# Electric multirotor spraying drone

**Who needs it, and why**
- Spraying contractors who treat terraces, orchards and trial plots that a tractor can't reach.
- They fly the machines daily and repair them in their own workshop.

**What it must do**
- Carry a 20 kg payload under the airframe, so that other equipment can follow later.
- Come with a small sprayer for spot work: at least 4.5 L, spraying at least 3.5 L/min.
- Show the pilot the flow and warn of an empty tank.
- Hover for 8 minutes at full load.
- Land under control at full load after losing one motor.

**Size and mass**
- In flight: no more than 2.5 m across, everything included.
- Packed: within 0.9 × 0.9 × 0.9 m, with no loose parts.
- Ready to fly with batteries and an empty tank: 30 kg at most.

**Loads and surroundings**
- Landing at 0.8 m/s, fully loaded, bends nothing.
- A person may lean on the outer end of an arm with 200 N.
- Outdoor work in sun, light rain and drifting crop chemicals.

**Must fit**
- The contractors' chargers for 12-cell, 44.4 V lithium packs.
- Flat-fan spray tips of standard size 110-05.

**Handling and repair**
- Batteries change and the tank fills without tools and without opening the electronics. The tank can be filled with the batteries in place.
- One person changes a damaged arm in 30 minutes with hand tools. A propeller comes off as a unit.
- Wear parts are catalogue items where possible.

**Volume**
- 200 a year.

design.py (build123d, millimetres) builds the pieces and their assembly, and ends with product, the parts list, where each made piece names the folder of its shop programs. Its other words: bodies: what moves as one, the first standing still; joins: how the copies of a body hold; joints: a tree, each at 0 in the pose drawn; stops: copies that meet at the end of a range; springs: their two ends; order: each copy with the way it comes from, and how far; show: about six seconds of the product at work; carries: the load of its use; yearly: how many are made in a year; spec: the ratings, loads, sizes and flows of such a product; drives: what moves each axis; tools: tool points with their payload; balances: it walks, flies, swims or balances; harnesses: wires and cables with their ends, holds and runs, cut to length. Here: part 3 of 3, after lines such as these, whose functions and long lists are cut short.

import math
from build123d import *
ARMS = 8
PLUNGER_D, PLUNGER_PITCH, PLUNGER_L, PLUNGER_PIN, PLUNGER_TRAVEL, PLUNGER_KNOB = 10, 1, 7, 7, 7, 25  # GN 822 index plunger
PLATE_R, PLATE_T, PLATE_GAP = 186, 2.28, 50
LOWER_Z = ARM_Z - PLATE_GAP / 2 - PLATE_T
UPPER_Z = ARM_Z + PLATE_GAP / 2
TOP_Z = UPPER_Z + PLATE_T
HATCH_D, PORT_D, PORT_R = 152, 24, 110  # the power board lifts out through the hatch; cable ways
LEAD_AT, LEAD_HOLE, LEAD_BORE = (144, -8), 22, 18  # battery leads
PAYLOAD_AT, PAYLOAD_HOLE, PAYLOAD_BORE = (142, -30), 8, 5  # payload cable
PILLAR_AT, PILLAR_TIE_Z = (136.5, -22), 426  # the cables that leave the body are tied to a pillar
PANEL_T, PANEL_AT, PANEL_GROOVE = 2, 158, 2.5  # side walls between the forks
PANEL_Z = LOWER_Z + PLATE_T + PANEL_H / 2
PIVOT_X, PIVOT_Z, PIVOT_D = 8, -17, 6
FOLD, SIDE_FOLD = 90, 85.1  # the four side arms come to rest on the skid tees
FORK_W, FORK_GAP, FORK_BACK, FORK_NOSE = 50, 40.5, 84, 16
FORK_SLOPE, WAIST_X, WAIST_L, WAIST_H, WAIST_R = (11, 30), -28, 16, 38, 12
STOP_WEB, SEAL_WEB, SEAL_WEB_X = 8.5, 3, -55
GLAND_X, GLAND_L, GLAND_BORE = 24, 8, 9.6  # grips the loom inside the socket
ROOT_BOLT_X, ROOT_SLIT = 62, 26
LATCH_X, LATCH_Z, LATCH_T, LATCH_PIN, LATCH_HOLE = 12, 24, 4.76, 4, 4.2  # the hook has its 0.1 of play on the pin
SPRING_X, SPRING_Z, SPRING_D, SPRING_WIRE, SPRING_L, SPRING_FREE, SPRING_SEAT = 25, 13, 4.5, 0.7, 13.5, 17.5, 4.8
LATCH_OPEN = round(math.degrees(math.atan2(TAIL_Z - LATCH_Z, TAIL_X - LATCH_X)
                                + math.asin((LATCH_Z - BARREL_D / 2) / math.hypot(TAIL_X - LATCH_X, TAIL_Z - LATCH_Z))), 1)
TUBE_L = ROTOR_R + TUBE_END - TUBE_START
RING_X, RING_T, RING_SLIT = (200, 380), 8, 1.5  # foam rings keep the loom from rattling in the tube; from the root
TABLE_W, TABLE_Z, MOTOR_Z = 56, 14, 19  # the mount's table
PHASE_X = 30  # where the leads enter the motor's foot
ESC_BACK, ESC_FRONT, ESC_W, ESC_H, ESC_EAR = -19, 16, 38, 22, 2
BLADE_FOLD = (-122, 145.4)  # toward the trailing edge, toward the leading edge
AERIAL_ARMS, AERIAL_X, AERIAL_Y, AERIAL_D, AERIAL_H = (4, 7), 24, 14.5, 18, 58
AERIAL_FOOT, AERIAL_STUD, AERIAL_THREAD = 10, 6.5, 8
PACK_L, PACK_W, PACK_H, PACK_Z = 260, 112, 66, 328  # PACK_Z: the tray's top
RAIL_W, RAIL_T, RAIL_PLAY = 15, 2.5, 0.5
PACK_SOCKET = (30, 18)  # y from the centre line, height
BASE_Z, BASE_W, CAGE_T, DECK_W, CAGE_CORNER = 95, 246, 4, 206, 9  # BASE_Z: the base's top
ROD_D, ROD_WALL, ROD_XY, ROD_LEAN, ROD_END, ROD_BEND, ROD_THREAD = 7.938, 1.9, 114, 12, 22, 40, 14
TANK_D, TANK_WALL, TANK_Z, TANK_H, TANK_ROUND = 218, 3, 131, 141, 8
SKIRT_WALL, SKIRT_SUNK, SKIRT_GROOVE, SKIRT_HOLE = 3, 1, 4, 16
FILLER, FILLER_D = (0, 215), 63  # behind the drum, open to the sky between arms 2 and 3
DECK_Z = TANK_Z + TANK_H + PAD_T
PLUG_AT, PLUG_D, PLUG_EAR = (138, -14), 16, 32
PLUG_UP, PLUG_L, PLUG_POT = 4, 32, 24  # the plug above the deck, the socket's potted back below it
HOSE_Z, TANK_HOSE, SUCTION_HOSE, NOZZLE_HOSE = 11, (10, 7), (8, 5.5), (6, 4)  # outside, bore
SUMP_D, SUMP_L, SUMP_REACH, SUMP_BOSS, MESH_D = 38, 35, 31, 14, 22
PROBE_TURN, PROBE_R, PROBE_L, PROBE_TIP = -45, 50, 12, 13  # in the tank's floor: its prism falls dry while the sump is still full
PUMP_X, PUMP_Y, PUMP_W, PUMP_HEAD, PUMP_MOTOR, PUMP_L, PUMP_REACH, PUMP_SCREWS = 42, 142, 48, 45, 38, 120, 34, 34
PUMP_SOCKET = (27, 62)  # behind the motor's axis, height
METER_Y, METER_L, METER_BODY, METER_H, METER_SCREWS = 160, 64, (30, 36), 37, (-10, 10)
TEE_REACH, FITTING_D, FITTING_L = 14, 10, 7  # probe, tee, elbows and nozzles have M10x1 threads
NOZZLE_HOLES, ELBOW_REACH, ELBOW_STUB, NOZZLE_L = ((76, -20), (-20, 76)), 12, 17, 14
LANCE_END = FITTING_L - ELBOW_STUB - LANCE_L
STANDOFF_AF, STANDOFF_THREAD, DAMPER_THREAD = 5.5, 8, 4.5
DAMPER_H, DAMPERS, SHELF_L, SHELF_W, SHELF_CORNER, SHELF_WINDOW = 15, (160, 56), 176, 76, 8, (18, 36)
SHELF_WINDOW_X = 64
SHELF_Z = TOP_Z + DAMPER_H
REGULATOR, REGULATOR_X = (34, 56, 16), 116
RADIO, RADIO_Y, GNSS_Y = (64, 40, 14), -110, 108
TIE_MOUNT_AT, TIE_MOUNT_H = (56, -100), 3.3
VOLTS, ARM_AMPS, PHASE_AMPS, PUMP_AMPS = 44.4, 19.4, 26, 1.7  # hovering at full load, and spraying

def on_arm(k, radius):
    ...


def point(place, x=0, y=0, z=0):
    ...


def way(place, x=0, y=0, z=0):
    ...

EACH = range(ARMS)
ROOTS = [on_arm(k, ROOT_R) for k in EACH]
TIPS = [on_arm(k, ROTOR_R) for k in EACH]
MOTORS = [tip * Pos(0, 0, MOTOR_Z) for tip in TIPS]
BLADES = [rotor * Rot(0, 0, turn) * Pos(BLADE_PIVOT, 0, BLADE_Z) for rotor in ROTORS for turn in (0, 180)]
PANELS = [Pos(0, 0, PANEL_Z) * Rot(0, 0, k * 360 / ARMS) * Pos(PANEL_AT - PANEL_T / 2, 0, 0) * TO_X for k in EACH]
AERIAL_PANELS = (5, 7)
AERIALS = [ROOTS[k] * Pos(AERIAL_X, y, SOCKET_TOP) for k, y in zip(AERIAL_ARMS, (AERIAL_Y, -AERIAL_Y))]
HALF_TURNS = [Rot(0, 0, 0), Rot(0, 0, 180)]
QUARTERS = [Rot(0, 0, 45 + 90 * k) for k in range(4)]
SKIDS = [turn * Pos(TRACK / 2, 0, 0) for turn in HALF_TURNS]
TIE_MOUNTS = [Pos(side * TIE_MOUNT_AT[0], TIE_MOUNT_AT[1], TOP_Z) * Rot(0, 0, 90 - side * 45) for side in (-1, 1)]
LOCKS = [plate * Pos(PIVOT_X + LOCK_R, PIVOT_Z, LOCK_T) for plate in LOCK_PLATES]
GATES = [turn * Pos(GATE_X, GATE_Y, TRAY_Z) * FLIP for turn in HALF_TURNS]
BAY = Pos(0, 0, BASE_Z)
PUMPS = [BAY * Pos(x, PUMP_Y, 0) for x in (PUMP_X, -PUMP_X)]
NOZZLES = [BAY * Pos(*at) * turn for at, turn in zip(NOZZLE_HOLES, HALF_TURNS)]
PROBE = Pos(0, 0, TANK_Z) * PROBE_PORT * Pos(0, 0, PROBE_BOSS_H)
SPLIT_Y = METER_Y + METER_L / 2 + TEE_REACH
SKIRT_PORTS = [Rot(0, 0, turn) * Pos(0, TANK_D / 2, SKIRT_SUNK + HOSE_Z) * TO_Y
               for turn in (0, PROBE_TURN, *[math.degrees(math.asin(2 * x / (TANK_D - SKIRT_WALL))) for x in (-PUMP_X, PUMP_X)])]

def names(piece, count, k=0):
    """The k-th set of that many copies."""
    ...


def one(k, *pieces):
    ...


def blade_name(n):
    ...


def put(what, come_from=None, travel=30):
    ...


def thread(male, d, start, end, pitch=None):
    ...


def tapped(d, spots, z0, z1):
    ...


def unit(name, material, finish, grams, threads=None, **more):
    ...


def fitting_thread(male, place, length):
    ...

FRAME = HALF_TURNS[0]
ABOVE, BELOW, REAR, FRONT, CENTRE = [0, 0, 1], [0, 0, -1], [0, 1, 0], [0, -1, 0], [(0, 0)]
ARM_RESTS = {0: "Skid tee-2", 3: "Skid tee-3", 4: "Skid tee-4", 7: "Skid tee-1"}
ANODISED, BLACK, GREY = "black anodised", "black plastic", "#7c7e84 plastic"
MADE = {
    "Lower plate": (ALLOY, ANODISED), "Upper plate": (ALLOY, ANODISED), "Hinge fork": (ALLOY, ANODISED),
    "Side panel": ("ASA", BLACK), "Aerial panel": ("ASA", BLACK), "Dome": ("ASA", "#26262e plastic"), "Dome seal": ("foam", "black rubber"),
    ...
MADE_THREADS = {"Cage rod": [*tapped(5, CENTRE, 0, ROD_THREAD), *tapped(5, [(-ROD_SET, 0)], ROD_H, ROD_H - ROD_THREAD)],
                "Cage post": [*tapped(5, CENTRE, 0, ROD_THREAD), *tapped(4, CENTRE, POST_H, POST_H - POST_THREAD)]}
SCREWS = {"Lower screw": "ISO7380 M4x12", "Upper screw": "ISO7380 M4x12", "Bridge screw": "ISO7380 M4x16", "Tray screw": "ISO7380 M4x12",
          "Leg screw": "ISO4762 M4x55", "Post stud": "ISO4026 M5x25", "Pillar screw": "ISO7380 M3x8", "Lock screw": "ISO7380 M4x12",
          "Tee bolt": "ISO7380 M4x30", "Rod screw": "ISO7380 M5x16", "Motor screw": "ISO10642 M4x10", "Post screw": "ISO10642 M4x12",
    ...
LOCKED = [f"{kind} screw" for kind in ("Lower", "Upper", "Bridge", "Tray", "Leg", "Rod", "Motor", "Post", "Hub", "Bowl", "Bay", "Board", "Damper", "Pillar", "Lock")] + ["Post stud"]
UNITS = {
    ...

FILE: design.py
    "Nozzle": unit("flat fan spray nozzle 110-05 with anti-drip valve, compression 5 mm", "acetal (POM)", BLACK, 7, [fitting_thread(True, FRAME, FITTING_L)]),
    "Payload socket": unit("circular panel socket M16, 8 pins, 5 A, rear-mounted, with potted leads, IP67 front and back", "PA6", BLACK, 16,
                           [thread(True, PLUG_D, (0, 0, -CAGE_T), (0, 0, PLUG_UP + 7), 0.75)]),
    "Socket nut": unit("panel nut M16x0.75", "PA6", BLACK, 1, [thread(False, PLUG_D, (0, 0, 0), (0, 0, 3), 0.75)]),
    "Payload plug": unit("circular cable plug M16, 8 pins, 5 A, IP67", "PA6", BLACK, 18, [thread(False, PLUG_D, (0, 0, 0), (0, 0, 7), 0.75)]),
    "Damper": unit("silicone gel damper 10 x 15, two tapped holes M3, 1.5 N/mm", "silicone", "black rubber", 2.5,
                   [*tapped(3, CENTRE, 0, DAMPER_THREAD), *tapped(3, CENTRE, DAMPER_H, DAMPER_H - DAMPER_THREAD)]),
    "Tie mount": unit("self-adhesive cable tie mount 12.5 x 12.5", "PA6", BLACK, 0.3),
    "Pump regulator": unit("step-down regulator module 60 V to 12 V, 8 A, fused, potted", "aluminium", ANODISED, 65),
    "Avionics regulator": unit("step-down regulator module 60 V to 5 V, 3 A, fused, potted", "aluminium", ANODISED, 55),
    "Radio": unit("radio control and telemetry receiver 2.4 GHz, 5 V, two antenna sockets", "ABS", "dark grey plastic", 45),
    "Satellite receiver": unit("GNSS RTK receiver with compass, 5 V, on a mast", "ABS", "dark grey plastic", 55)}


def aerial_of(k):
    return one(AERIAL_ARMS.index(k), "Aerial") if k in AERIAL_ARMS else []


def arm_bodies(k):
    return {f"arm {k + 1}": one(k, "Arm socket", "Latch pin", "Latch spring", "Arm tube", "Root bolt", "Root nut", "Motor mount", "Tip bolt", "Tip nut",
                                "Root washer", "Tip washer", "Loom gland", "Motor base", "Motor stator", "Speed controller", "Pod bowl", "Pod cowl")
            + [c for piece in ("Pivot bush", "Loom ring", "Motor bearing", "Pod standoff", "Bowl screw", "Cowl screw") for c in names(piece, 2, k)]
            + names("Motor screw", 4, k) + aerial_of(k),
            f"latch {k + 1}": one(k, "Latch"), f"lock {k + 1}": one(k, "Fold plunger knob"),
            f"rotor {k + 1}": one(k, "Motor bell", "Hub plate", "Clamp plate") + names("Hub screw", 4, k) + names("Friction washer", 4, k)
            + names("Disc spring", 4, k) + names("Clamp screw", 2, k) + names("Clamp washer", 2, k) + names("Clamp nut", 2, k),
            **{f"blade {n + 1}": [blade_name(n), *one(n, "Blade bush")] for n in (2 * k, 2 * k + 1)}}


def spin(k):
    """The axis about which rotor k turns right-handed."""
    return ABOVE if k % 2 else BELOW


def plunger_joint(name, n, piece, place):
    return {"name": f"{name} {n + 1}", "type": "slide", "on": "frame", "moves": f"{name} {n + 1}", "at": point(place), "axis": way(place, z=1),
            "range": [0, PLUNGER_TRAVEL], "holds_by": one(n, f"{piece} knob", piece)}


def plunger_stops(name, n, piece):
    return [{"joint": f"{name} {n + 1}", "at": at, "between": one(n, f"{piece} knob", piece)} for at in (0, PLUNGER_TRAVEL)]


def arm_joints(k):
    # The arms are longer than the legs: the emptied aircraft is lifted to fold them. Each plunger drops in at LOCK_FOLD, and it then stands on its eight pods
    root, n = ROOTS[k], k + 1
    return [{"name": f"fold {n}", "type": "hinge", "on": "frame", "moves": f"arm {n}", "at": point(root, PIVOT_X, 0, PIVOT_Z), "axis": way(root, y=1),
             "range": [0, SIDE_FOLD if k in ARM_RESTS else FOLD], "after": {f"lock {n}": PLUNGER_TRAVEL, f"latch {n}": LATCH_OPEN}, "holds_by": one(k, "Latch", "Hinge fork")},
            plunger_joint("lock", k, "Fold plunger", LOCKS[k]),
            {"name": f"latch {n}", "type": "hinge", "on": f"arm {n}", "moves": f"latch {n}", "at": point(root, LATCH_X, 0, LATCH_Z), "axis": way(root, y=1),
             "range": [0, LATCH_OPEN]},
            {"name": f"rotor {n}", "type": "hinge", "on": f"arm {n}", "moves": f"rotor {n}", "at": point(MOTORS[k]), "axis": spin(k)},
            *[{"name": f"blade {b + 1}", "type": "hinge", "on": f"rotor {n}", "moves": f"blade {b + 1}", "at": point(BLADES[b]), "axis": spin(k),
               "range": list(BLADE_FOLD), "holds_by": [f"Friction washer-{2 * b + 2}", blade_name(b)]} for b in (2 * k, 2 * k + 1)]]


def arm_stops(k):
    hinge = one(k, "Arm socket", "Hinge fork")
    folded = {"at": SIDE_FOLD, "between": [f"Arm tube-{k + 1}", ARM_RESTS[k]]} if k in ARM_RESTS else {"at": FOLD, "between": hinge}
    return [{"joint": f"fold {k + 1}", "at": 0, "between": hinge}, {"joint": f"fold {k + 1}", **folded}, *plunger_stops("lock", k, "Fold plunger"),
            *[{"joint": f"latch {k + 1}", "at": at, "between": one(k, "Latch", "Arm socket")} for at in (0, LATCH_OPEN)],
            *[{"joint": f"blade {b + 1}", "at": at, "between": [blade_name(b), plate]}
              for b in (2 * k, 2 * k + 1) for at, plate in zip(BLADE_FOLD, one(k, "Hub plate", "Clamp plate"))]]


def arm_joins(k):
    # Each slit barrel is also drawn onto the tube by its cross bolt; the spring pin, 4.4 when free, and the bushes are drawn as fitted
    return [[*one(k, "Latch pin", "Arm socket"), "press"], [*one(k, "Loom gland", "Arm socket"), "press"],
            [*one(k, "Root grommet", "Hinge fork"), "snap"], [*one(k, "Stop bushing", "Hinge fork"), "press"],
            *[[foam, f"Arm tube-{k + 1}", "press"] for foam in names("Loom ring", 2, k)],
            *[[bush, f"Arm socket-{k + 1}", "press"] for bush in names("Pivot bush", 2, k)],
            *[[*one(n, "Blade bush"), blade_name(n), "press"] for n in (2 * k, 2 * k + 1)]]


def arm_steps(k):
    # On the bench the loom, with its plugs on and the foam rings clipped round it, is drawn through the open tube; the slit gland and grommet follow it
    out, back, left, right = (way(ROOTS[k], *v) for v in ((1, 0), (-1, 0), (0, 1), (0, -1)))
    aerial = [put(piece, ABOVE) for piece in aerial_of(k)]
    return [{"group": f"drive {k + 1}", "steps": [
                put(one(k, "Motor mount")), put(one(k, "Motor base", "Motor stator", "Motor bell") + names("Motor bearing", 2, k), ABOVE),
                put(names("Motor screw", 4, k), BELOW, 45), put(one(k, "Speed controller"), BELOW, 40), put(names("Pod standoff", 2, k), BELOW, 40)]},
            {"group": f"arm {k + 1}", "steps": [
                put(one(k, "Arm socket")), *[put(bush, side) for bush, side in zip(names("Pivot bush", 2, k), (left, right))],
                put(one(k, "Latch spring"), ABOVE), put(one(k, "Latch"), ABOVE), put(one(k, "Latch pin"), left), *aerial,
                put(one(k, "Arm tube"), out, 70), put(one(k, "Root bolt"), ABOVE, 60),
                put(one(k, "Root washer"), BELOW), put(one(k, "Root nut"), BELOW),
                *[put(foam, out, TUBE_L) for foam in names("Loom ring", 2, k)],
                put(f"@drive {k + 1}", out, 50), put(one(k, "Tip bolt"), left, 60), put(one(k, "Tip washer"), right), put(one(k, "Tip nut"), right),
                put(one(k, "Loom gland"), back, 40)]},
            put(f"@arm {k + 1}", way(ROOTS[k], 0, 0, 1), 70), put(one(k, "Pivot screw"), left, 75), put(one(k, "Lock plate"), right, 20),
            put(one(k, "Lock screw"), right, 20), put(one(k, "Pivot washer"), right, 15), put(one(k, "Pivot nut"), right, 15),
            put(one(k, "Root grommet"), back, 45), put(one(k, "Fold plunger", "Fold plunger knob"), right, 15)]


def propeller_steps(k):
    # Each propeller is built and balanced on the bench from two blades of like weight, and goes on and off whole by its four hub screws
    washers, pair = names("Friction washer", 4, k), (2 * k, 2 * k + 1)
    return [*[{"group": f"blade {n + 1}", "steps": [put(blade_name(n)), put(one(n, "Blade bush"), ABOVE)]} for n in pair],
            *[{"group": f"pivot {n + 1}", "steps": [put(one(n, "Clamp screw")), *[put(disc, BELOW) for disc in names("Disc spring", 2, n)[::-1]]]} for n in pair],
            {"group": f"propeller {k + 1}", "steps": [
                put(one(k, "Clamp plate")), *[put(f"@pivot {n + 1}", ABOVE) for n in pair], put(washers[1::2], BELOW),
                *[put(f"@blade {n + 1}", BELOW) for n in pair], put(washers[::2], BELOW), put(one(k, "Hub plate"), BELOW),
                put(names("Clamp washer", 2, k), BELOW), put(names("Clamp nut", 2, k), BELOW)]},
            put(f"@propeller {k + 1}", ABOVE), put(names("Hub screw", 4, k), ABOVE)]


def all_of(piece, count=1):
    return names(piece, count * ARMS)


def gear_steps(n):
    out, back = way(SKIDS[n], 1), way(SKIDS[n], -1)
    ends = [way(SKIDS[n], y=side) for side in (1, -1)]
    return [{"group": f"gear {n + 1}", "steps": [
                put(f"Skid-{n + 1}"), *[put(tee, end, 240) for tee, end in zip(names("Skid tee", 2, n), ends[::-1])],
                *[put(piece, end, 190) for kind in ("Foot sleeve", "Skid plug") for piece, end in zip(names(kind, 2, n), ends)],
                *[put(f"@leg {leg}", ABOVE, 40) for leg in (2 * n + 1, 2 * n + 2)],
                put(names("Tee bolt", 4, n), out, 40), put(names("Tee locknut", 4, n), back, 15)]},
            put(f"@gear {n + 1}", out, 200), put(names("Leg screw", 2, n), BELOW, 55)]


FRAME_STEPS = [
    *[{"group": f"fork {k + 1}", "steps": [put(one(k, "Hinge fork")), put(one(k, "Stop bushing"), way(ROOTS[k], -1), 25)]} for k in EACH],
    *[{"group": f"leg {n + 1}", "steps": [put(one(n, "Leg")), put(one(n, "Leg sleeve"), BELOW, 190)]} for n in range(4)],
    {"group": "power board", "steps": [put("Power board-1")]},  # on the preheater, where the battery leads are soldered in from its underside
    put("Lower plate-1"), put([*names("Lead grommet", 2), "Payload grommet-1"], ABOVE),
    put(names("Board standoff", 4) + names("Lead pillar", 2), ABOVE), put(names("Board screw", 4) + names("Pillar screw", 2), BELOW),
    *[put(f"@fork {k + 1}", ABOVE, 60) for k in EACH], put(names("Lower screw", 24), BELOW), put(names("Pack keeper", 2), BELOW),
    put(names("Leg bridge", 2), BELOW), put(names("Bridge screw", 8), BELOW, 80), *gear_steps(0), *gear_steps(1),
    put("@power board", ABOVE, 60), put(names("Board nut", 4), ABOVE, 60),
    put(names("Side panel", 6) + names("Aerial panel", 2), ABOVE, 60),
    *[put(f"Coax grommet-{n + 1}", way(PANELS[k], z=1), 60) for n, k in enumerate(AERIAL_PANELS)]]
AVIONICS_STEPS = [
    {"group": "upper plate", "steps": [put("Upper plate-1"), put(all_of("Dome standoff"), BELOW), put("Dome seal-1", ABOVE),
                                       put(names("Damper", 4), ABOVE), put(names("Damper screw", 4), BELOW)]},
    {"group": "controller tray", "steps": [put("Controller tray-1"), put(names("Board standoff", 4, 1), ABOVE), put(names("Board screw", 4, 1), BELOW)]},
    put("@upper plate", ABOVE, 80), put(all_of("Upper screw", 4) + names("Pillar screw", 2, 1), ABOVE),
    put(one(0, "Pump regulator", "Avionics regulator", "Radio", "Satellite receiver") + names("Tie mount", 2), ABOVE),
    put("@controller tray", ABOVE, 60), put(names("Damper screw", 4, 1), ABOVE), put("Flight controller-1", ABOVE, 50), put(names("Board nut", 4, 1), ABOVE)]
SPRAYER_STEPS = [
    {"group": "meter", "steps": [put("Flow meter-1"), put("Hose tee-1", REAR)]},
    {"group": "tank", "steps": [put("Tank-1"), put("Probe boss-1", way(PROBE, z=1)), put("Sump-1", BELOW),
                                put("Sump strainer-1", BELOW, 50), put("Level probe-1", way(PROBE, z=1)),
                                put(one(0, "Filler neck", "Breather neck"), ABOVE), put(one(0, "Filler cap", "Breather cap"), ABOVE)]},
    {"group": "deck", "steps": [put("Cage deck-1"), put("Tank pad-1", BELOW), put("Payload socket-1", BELOW), put("Socket nut-1", ABOVE)]},
    {"group": "battery tray", "steps": [
        put("Battery tray-1"), *[put(rail, ABOVE) for rail in names("Pack rail", 4)], *[put(one(n, "Pack plunger", "Pack plunger knob"), BELOW) for n in range(2)],
        *[put(names("Tray bumper", 2, n), way(turn, 1)) for n, turn in enumerate(HALF_TURNS)]]},
    {"group": "sprayer", "steps": [
        put("Cage base-1"), put(names("Nozzle elbow", 2), ABOVE, 50), put(names("Elbow nut", 2), BELOW), put("Pump skirt-1", ABOVE, 40),
        put(names("Pump", 2), ABOVE), put(names("Bay screw", 8), BELOW), put("@tank", ABOVE, 70), put("@meter", REAR, 60), put(names("Bay screw", 2, 4), BELOW),
        put(names("Cage rod", 4), ABOVE, 20), put(names("Rod screw", 4), BELOW), put(names("Post stud", 4), ABOVE), put("@deck", ABOVE, 60),
        put(names("Cage post", 4), ABOVE), put("Payload plug-1", ABOVE), put("@battery tray", ABOVE), put(names("Post screw", 4), ABOVE),
        put(names("Lance nut", 2), BELOW), put(names("Lance", 2), BELOW), put(names("Lance nut", 2, 1), BELOW), put(names("Nozzle", 2), BELOW)]},
    put("@sprayer", BELOW, 360), *[{"put": names("Tray screw", 2, n), "path": [[0, 0, -20], way(turn, -120)]} for n, turn in enumerate(HALF_TURNS)]]

CLOSING_STEPS = [
    put(all_of("Pod bowl"), BELOW), put(all_of("Bowl screw", 2), BELOW), put(all_of("Pod cowl"), ABOVE, 60), put(all_of("Cowl screw", 2), BELOW, 40),
    *[step for k in EACH for step in propeller_steps(k)], put("Dome-1", ABOVE, 80), put(all_of("Thumb screw"), ABOVE),
    *[{**put(f"Battery-{n + 1}", way(turn, 1), 400), "aside": {f"Pack plunger knob-{n + 1}": [0, 0, -PLUNGER_TRAVEL]}} for n, turn in enumerate(HALF_TURNS)]]


def every(joint, value, count=ARMS):
    return {f"{joint} {n + 1}": value for n in range(count)}


# ---- Wiring ----
def socket_on(board, ref, **more):
    return {"board": f"{board}-1", "ref": ref, **more}


def end_on(copy, by, place, at, out, row=(0, 1, 0), **more):
    return {"on": copy, "by": by, "at": point(place, *at), "out": way(place, *out), "row": way(place, *row), **more}


def hold(place, at, along=(1, 0, 0), **more):
    return {"at": point(place, *at), "along": way(place, *along), **more}


def led(place, *spots):
    return [point(place, *spot) for spot in spots]


def straight(first, second, *wires):
    """Pin 1 to pin 1 and so on; each wire is (net, size and colour, amps)."""
    return [[net, f"{first}.{pin}", f"{second}.{pin}", size, amps] for pin, (net, size, amps) in enumerate(wires, 1)]


def signals(nets, colours, size="AWG28"):
    return [(net, f"{size} silicone {colour}", 0.3 if net.startswith(("+5V", "GND")) else 0.01) for net, colour in zip(nets.split(), colours.split())]


def supply(size, amps, plus="VBAT"):
    return [(plus, f"{size} silicone red", amps), ("GND", f"{size} silicone black", amps)]


def arm_wiring(k):
    root, tip, n = ROOTS[k], TIPS[k], k + 1
    controller = f"Speed controller-{n}"
    leads = (1, 2, 3) if spin(k) == ABOVE else (1, 3, 2)  # two phases change places on the clockwise rotors
    return [{"name": f"Arm loom {n}", "after": f"@drive {n}",
             "ends": {"power": socket_on("Power board", f"J{10 + n}", after=f"Pivot nut-{n}", keyed="each faces its own arm"),
                      "signal": socket_on("Power board", f"J{20 + n}", after=f"Pivot nut-{n}", keyed="each faces its own arm"),
                      "esc": end_on(controller, "lead", tip, (ESC_BACK, 0, 7.2), (-1, 0, 0))},
             "holds": {"y": hold(on_arm(k, 100), (0, 0, -12)), "gland": hold(root, (GLAND_X, 0, 0), by=f"Loom gland-{n}"),
                       **{name: hold(root, (x, 0, 0), by=foam) for name, x, foam in zip(("inner", "outer"), RING_X, names("Loom ring", 2, k))}},
             "runs": [["power", 18, "y"], ["signal", 34, "y"],
                      {"via": ["y", 188, *led(root, (-FORK_BACK - 18, -14, 16), (SEAL_WEB_X, 0, 0), (WAIST_X, 9, 0)), "gland"], "cover": "braid"},
                      {"via": ["gland", 177.5, *led(root, (ROOT_BOLT_X, 7, 0)), "inner", 180.2, "outer", 181.3, "esc"], "cover": "braid"}],
             "wires": [*straight("power", "esc", *supply("AWG12", ARM_AMPS)[::-1]),
                       [f"PWM{n}", "signal.1", "esc.3", "AWG26 silicone white", 0.01], ["GND", "signal.2", "esc.4", "AWG26 silicone black", 0.01]]},
            {"name": f"Phase leads {n}", "after": f"Pod standoff-{2 * n}",
             "ends": {"esc": end_on(controller, "solder", tip, (ESC_FRONT, 0, 2), (1, 0, 0), pitch=5),
                      "motor": end_on(f"Motor base-{n}", "lead", tip, (PHASE_X, 0, MOTOR_Z), (0, 0, -1), pitch=4)},
             "runs": [["esc", 25, "motor"]],
             "wires": [[f"{phase}{n}", f"esc.{pin}", f"motor.{lead}", "AWG14 silicone black", PHASE_AMPS] for pin, (phase, lead) in enumerate(zip("UVW", leads), 1)]}]


def side_wiring(n, regulator, rail, port, size, amps):
    """One pack's leads, and the regulator on that side."""
    side, module = HALF_TURNS[n], REGULATOR_X - REGULATOR[0] / 2
    return [{"name": f"Battery leads {n + 1}", "after": "Power board-1",
             "ends": {"board": socket_on("Power board", f"J{n + 1}", out=ABOVE),  # AS150 bullets at the pack
                      "pack": end_on(f"Battery-{n + 1}", "bullet", side, (PACK_L / 2 + 2, PACK_SOCKET[0], PACK_Z + RAIL_T + PACK_SOCKET[1]), (1, 0, 0),
                                     pitch=13, amps=150, mm2=16, after=f"Battery-{n + 1}")},
             "holds": {"tie": hold(side, (PILLAR_AT[0], PILLAR_AT[1] + 10.2, PILLAR_TIE_Z), (0.6, 0, -0.8), tie=f"Lead pillar-{n + 1}", after="Board nut-1"),
                       "grommet": hold(side, (*LEAD_AT, LOWER_Z + PLATE_T / 2), BELOW, by=f"Lead grommet-{n + 1}", after="Board nut-1")},
             "runs": [{"via": ["board", 151, *led(side, (8, 0, 438), (118, -12, 440)), "tie"], "dressed": True},  # bent level, well below the hatch's edge
                      ["tie", 25, "grommet", 97, *led(side, (170, 8, 368)), "pack"]],
             "wires": straight("board", "pack", *supply("AWG6", ARMS * ARM_AMPS / 2))},
            {"name": f"{regulator} feed", "after": f"{regulator}-1",
             "ends": {"board": socket_on("Power board", f"J{n + 3}"), "module": end_on(f"{regulator}-1", "lead", side, (module, 14, TOP_Z + 4), (-1, 0, 0))},
             "runs": [{"via": ["board", 95, *led(side, (48, 20, TOP_Z + 3)), "module"], "cover": "twisted"}],
             "wires": straight("board", "module", *supply("AWG20", 1.2, f"FEED{n + 1}")[::-1])},
            {"name": f"{regulator} output", "after": "Board nut-5",
             "ends": {"board": socket_on("Flight controller", port), "module": end_on(f"{regulator}-1", "lead", side, (module, 18, TOP_Z + 13), (-1, 0, 0))},
             "runs": [{"via": ["board", 94, *led(side, (52, 17, 507), (78, 18, 486)), "module"], "cover": "twisted"}],
             "wires": straight("board", "module", *supply(size, amps, rail))}]


def aerial_wiring(n):
    side, root, panel = 2 * n - 1, ROOTS[AERIAL_ARMS[n]], Rot(0, 0, AERIAL_PANELS[n] * 360 / ARMS)
    return {"name": f"Aerial cable {n + 1}", "after": "Radio-1",
            "ends": {"radio": end_on("Radio-1", "U.FL", FRAME, (side * 24, RADIO_Y, TOP_Z + RADIO[2]), (0, 0, 1), exit=[side, 0, 0]),
                     "aerial": end_on(f"Aerial-{n + 1}", "lead", AERIALS[n], (0, -side * AERIAL_D / 2, AERIAL_FOOT + 3), (0, -side, 0), (1, 0, 0))},
            "holds": {"tie": hold(TIE_MOUNTS[n], (0, 0, TIE_MOUNT_H + 1), tie=f"Tie mount-{n + 1}")},
            "runs": [["radio", 38, "tie", 255, *led(panel, (PORT_R, 0, UPPER_Z), (PANEL_AT - 16, 0, PANEL_Z), (PANEL_AT + 16, 0, PANEL_Z)),
                      *led(root, (-30, -side * 58, -12), (12, -side * 52, 12)), "aerial"]],
            "cables": [{"kind": "coax RG178", "d": 1.8, "from": "radio", "to": "aerial"}]}


def hose(name, size, after, first, second, *run):
    return {"name": name, "after": after,
            "ends": {key: end_on(copy, "fitting", place, (*at, HOSE_Z), out, ABOVE) for key, (copy, place, at, out) in (("from", first), ("to", second))},
            "runs": [["from", *run, "to"]], "cables": [{"kind": "PU hose {}x{} black".format(*size), "d": size[0], "from": "from", "to": "to"}]}


def hoses(n, *nozzle_run):
    """Each pump draws from the meter's tee, and feeds its own nozzle."""
    side, pump = 1 - 2 * n, f"Pump-{n + 1}"
    return [hose(f"Suction hose {n + 1}", SUCTION_HOSE, "@meter", ("Hose tee-1", BAY, (side * TEE_REACH, SPLIT_Y), (side, 0, 0)),
                 (pump, PUMPS[n], (0, PUMP_REACH), REAR), 47.5),
            hose(f"Nozzle hose {n + 1}", NOZZLE_HOSE, "Bay screw-1", (pump, PUMPS[n], (0, -PUMP_REACH), FRONT),
                 (f"Nozzle elbow-{n + 1}", NOZZLES[n], (0, ELBOW_REACH), REAR), *nozzle_run)]


HOSES = [hose("Tank hose", TANK_HOSE, "@meter", ("Sump-1", BAY, (0, SUMP_REACH), REAR), ("Flow meter-1", BAY, (0, METER_Y - METER_L / 2), FRONT), 97.5),
         *hoses(0, 127), *hoses(1, 160, *led(BAY, (-74, 50, HOSE_Z), (-47, 25, HOSE_Z)))]
PAYLOAD_WIRES = [*[wire for n in (1, 2) for wire in ((f"FUSED{n}", "AWG22 silicone red", PUMP_AMPS), (f"PUMP{n}", "AWG22 silicone blue", PUMP_AMPS))],
                 *signals("+5V_SENSE FLOW LEVEL GND", "orange yellow green black", "AWG26")]
ROD_SIDE = QUARTERS[0] * Pos(ROD_XY * math.sqrt(2), 0, BASE_Z + ROD_END) * Rot(0, -ROD_LEAN, 0) * Pos(-ROD_D / 2 - 3.2, 0, 0)
BODY_WIRING = [
    {"name": "Throttle link", "after": "Board nut-5",
     "ends": {"power": socket_on("Power board", "J5", after="Radio-1"), "controller": socket_on("Flight controller", "J3")},
     "runs": [{"via": ["power", 130, [-48, 16, 446], [-SHELF_WINDOW_X, 8, SHELF_Z], [-52, 10, 504], "controller"], "cover": "braid"}],
     "wires": straight("power", "controller", *signals("PWM1 PWM2 PWM3 PWM4 PWM5 PWM6 PWM7 PWM8 VSENSE GND", "brown red orange yellow green blue violet grey white black"))},
    {"name": "Satellite cable", "after": "Board nut-5",
     "ends": {"controller": socket_on("Flight controller", "J4"), "receiver": end_on("Satellite receiver-1", "lead", FRAME, (0, GNSS_Y - 25, TOP_Z + 40), (0, -1, 0), (1, 0, 0))},
     "runs": [["controller", 70, "receiver"]],
     "wires": straight("controller", "receiver", *signals("+5V GNSS_TX GNSS_RX SCL SDA GND", "red yellow green blue white black"))},
    {"name": "Radio cable", "after": "Board nut-5",
     "ends": {"controller": socket_on("Flight controller", "J5"),
              "radio": end_on("Radio-1", "JST GH 4", FRAME, (0, RADIO_Y + RADIO[1] / 2, TOP_Z + RADIO[2] / 2), (0, 1, 0), (1, 0, 0))},
     "runs": [["controller", 83, [0, -44, 498], "radio"]],
     "wires": straight("controller", "radio", *signals("+5V RADIO_TX RADIO_RX GND", "red yellow green black"))},
    {"name": "Payload cable", "after": "Board nut-1",
     "ends": {"controller": socket_on("Flight controller", "J6", fitted_in_place=True, after="Board nut-5"),
              "plug": end_on("Payload socket-1", "M17 8", FRAME, (*PLUG_AT, DECK_Z + CAGE_T + PLUG_UP + PLUG_L), (0, 0, 1), drawn="Payload plug-1", after="Tray screw-1")},  # M16
     "holds": {"tie": hold(FRAME, (PILLAR_AT[0], PILLAR_AT[1] - 5.7, PILLAR_TIE_Z), (0.6, 0, -0.8), tie="Lead pillar-1"),
               "grommet": hold(FRAME, (*PAYLOAD_AT, LOWER_Z + PLATE_T / 2), BELOW, by="Payload grommet-1")},
     "runs": [{"via": ["controller", 182, [38, -5, 512], [SHELF_WINDOW_X, -8, 512], [SHELF_WINDOW_X, -8, SHELF_Z], [SHELF_WINDOW_X, -20, 446], [118, -28, 440], "tie"],
               "cover": "braid", "dressed": True},  # bent clear of the hatch's edge
              {"via": ["tie", 24.5, "grommet", 93, "plug"], "cover": "braid"}],
     "wires": straight("controller", "plug", *PAYLOAD_WIRES)},
    {"name": "Sprayer loom", "after": "Cage post-1",
     "ends": {"socket": end_on("Payload socket-1", "lead", FRAME, (*PLUG_AT, DECK_Z + CAGE_T - PLUG_POT), BELOW),
              **{f"pump{n + 1}": end_on(f"Pump-{n + 1}", "Superseal 2", pump, (0, *PUMP_SOCKET), ABOVE, (1, 0, 0), keyed="the short branch reaches only pump 1")
                 for n, pump in enumerate(PUMPS)},
              "meter": end_on("Flow meter-1", "M8 3", BAY, (0, METER_Y, METER_H), ABOVE, (1, 0, 0)),
              "probe": end_on("Level probe-1", "M8 3", PROBE, (0, 0, PROBE_L), ABOVE, (1, 0, 0), exit=way(PROBE, y=-1))},
     "holds": {"upper": hold(ROD_SIDE, (0, 0, 105), BELOW, tie="Cage rod-1"), "lower": hold(ROD_SIDE, (0, 0, 20), BELOW, tie="Cage rod-1"),
               "motor": hold(PUMPS[0] * QUARTERS[0], (PUMP_MOTOR / 2 + 4, 0, 108), REAR)},
     "runs": [{"via": ["socket", 140, [122, 45, 238], "upper", 90, "motor"], "cover": "braid"},
              {"via": ["upper", 85.5, "lower", 122, point(BAY * Pos(0, 0, -SKIRT_SUNK) * SKIRT_PORTS[1]), "probe"], "cover": "braid"},
              ["motor", 40, "pump1"], ["motor", 85, "meter"], ["motor", 125, "pump2"]],
     "wires": [[net, f"socket.{pin}", to, size, amps] for pin, ((net, size, amps), loads) in enumerate(zip(
         PAYLOAD_WIRES, ("pump1.1", "pump1.2", "pump2.1", "pump2.2", "meter.1 probe.1", "meter.4", "probe.4", "meter.3 probe.3")), 1) for to in loads.split()]}]

product = {
    "name": "Eight-rotor spraying drone",
    "yearly": 200,
    "pieces": {**{name: {"folder": name.lower().replace(" ", "_"), "material": material, "finish": finish,
                         **({"threads": MADE_THREADS[name]} if name in MADE_THREADS else {})} for name, (material, finish) in MADE.items()},
               **{name: {"bought": size + " with thread lock" * (name in LOCKED), "material": "stainless steel 304", "finish": "blackened steel"}
                  for name, size in SCREWS.items()}, **UNITS},
    "bodies": {"frame": ["Lower plate-1"], **{name: body for k in EACH for name, body in arm_bodies(k).items()},
               **{f"gate {n + 1}": one(n, "Pack plunger knob") for n in range(2)}},
    "joins": [*[join for k in EACH for join in arm_joins(k)],
              *[[*one(n, "Coax grommet", "Aerial panel"), "snap"] for n in range(2)],
              *[[grommet, "Lower plate-1", "snap"] for grommet in (*names("Lead grommet", 2), "Payload grommet-1")],
              *[[fitting, "Tank-1", "weld"] for fitting in one(0, "Filler neck", "Breather neck", "Sump", "Probe boss")],
              *[[standoff, "Upper plate-1", "press"] for standoff in all_of("Dome standoff")],
              *[[f"Lance nut-{n + 1}", f"Lance-{n % 2 + 1}", "crimp"] for n in range(4)],
              # bedded in silicone sealant all round, in the forks' grooves too
              *[[panel, "Lower plate-1", "glue"] for panel in names("Side panel", 6) + names("Aerial panel", 2)],
              *[[*one(n, "Leg sleeve", "Leg"), "press"] for n in range(4)],
              *[[f"{piece}-{n + 1}", f"Skid-{n // 2 + 1}", "press"] for piece in ("Foot sleeve", "Skid plug") for n in range(4)],
              # self-adhesive foam and rubber, and foam tape under the modules and rails
              *[[piece, "Upper plate-1", "glue"]
                for piece in one(0, "Dome seal", "Pump regulator", "Avionics regulator", "Radio", "Satellite receiver") + names("Tie mount", 2)],
              ["Tank pad-1", "Cage deck-1", "glue"], *[[keeper, "Lower plate-1", "glue"] for keeper in names("Pack keeper", 2)],
              *[[piece, "Battery tray-1", "glue"] for piece in names("Pack rail", 4) + names("Tray bumper", 4)]],
    "joints": [*[joint for k in EACH for joint in arm_joints(k)], *[plunger_joint("gate", n, "Pack plunger", GATES[n]) for n in range(2)]],
    "stops": [*[stop for k in EACH for stop in arm_stops(k)], *[stop for n in range(2) for stop in plunger_stops("gate", n, "Pack plunger")]],
    "springs": [{"copy": f"Latch spring-{k + 1}", "from": [f"arm {k + 1}", point(ROOTS[k], SPRING_X, 0, SPRING_Z)],
                 "to": [f"latch {k + 1}", point(ROOTS[k], SPRING_X, 0, SPRING_Z + SPRING_L)]} for k in EACH],
    "drives": [{"joint": f"rotor {k + 1}", "by": one(k, "Motor stator", "Motor bell"), "rated": 1.9, "peak": 3.2, "speed": 5400 * 6, "brake": False} for k in EACH],
    "tools": [{"on": "Cage base-1", "at": [0, 0, BASE_Z], "payload_kg": 20}],  # the airframe's rating; this drum holds 5 L
    # 44.4 V, 155 A hovering and 370 A peak: two packs in parallel, each with a 250 A main fuse inside, battery leads, power board. The packs' plugs isolate it; the radio disarms the motors.
    # Each regulator: a 4 A fuse on the power board, F1 and F2.
    # Each motor: phase leads from its speed controller (60 A), which the arm loom feeds and commands; no brake, no encoder.
    # 12 V, 8 A: pump regulator to the flight controller; for each pump a 2.5 A fuse (F1, F2) and a switch (Q1, Q2), payload cable and sprayer loom.
    # 5 V, 3 A: avionics regulator and a backup from 12 V, each through a diode, to the flight controller, and on to radio and satellite receiver by their cables.
    # 5 V, 0.1 A: the flight controller's U6, from 12 V and proof against shorts, to flow meter and level probe alone, by payload cable and sprayer loom.
    "harnesses": [*[harness for k in EACH for harness in arm_wiring(k)],
                  *side_wiring(0, "Pump regulator", "+12V", "J2", "AWG20", 2 * PUMP_AMPS), *side_wiring(1, "Avionics regulator", "+5V_IN", "J1", "AWG22", 1),
                  aerial_wiring(0), aerial_wiring(1), *BODY_WIRING, *HOSES],
    "balances": True,
    "carries": [{"on": ["Cage base-1"], "newtons": 200}],
    "order": [*FRAME_STEPS, *[step for k in EACH for step in arm_steps(k)], *AVIONICS_STEPS, *SPRAYER_STEPS, *CLOSING_STEPS],
    "show": [{"move": {f"blade {n + 1}": 80 if n % 2 else -80 for n in range(2 * ARMS)}, "seconds": 0.8},
             {"move": {**every("rotor", 270), **every("blade", 0, 2 * ARMS)}, "seconds": 1.4, "steady": True},
             {"move": every("rotor", 1080), "seconds": 1.4, "steady": True},
             {"move": {f"rotor {k + 1}": 1800 + 360 * (k % 2) for k in EACH}, "seconds": 1.3, "steady": True},
             {"move": {f"rotor {k + 1}": 2520 + 360 * (k % 2 + (2 <= k < 6)) for k in EACH}, "seconds": 1.3, "steady": True}],
    # The mass is an estimate, 46 kg loaded less the payload; 6.9 kW and 8 minutes in hover when loaded.
    # Splash-proof, with coated boards: the grommets don't seal between a loom's wires
    "spec": {"grams": 26000, "volts": 44.4, "watts": 6900, "run_hours": 0.14, "use": "outdoor", "rpm": 4100,
             "loads": [{"on": "Motor mount-1", "newtons": 100, "way": ABOVE, "at": point(MOTORS[0])}],
             "flows": [{"of": "water", "bar": 0, "in": [*FILLER, TANK_Z + TANK_H], "out": point(BAY, 0, SUMP_REACH - 1, HOSE_Z), "bore": 6},
                       *[{"of": "water", "bar": 3, "in": point(nozzle, 0, ELBOW_REACH - 1, HOSE_Z),
                          "out": point(nozzle, 0, 0, LANCE_END - NOZZLE_L + 3), "bore": 1.4} for nozzle in NOZZLES]]},
}
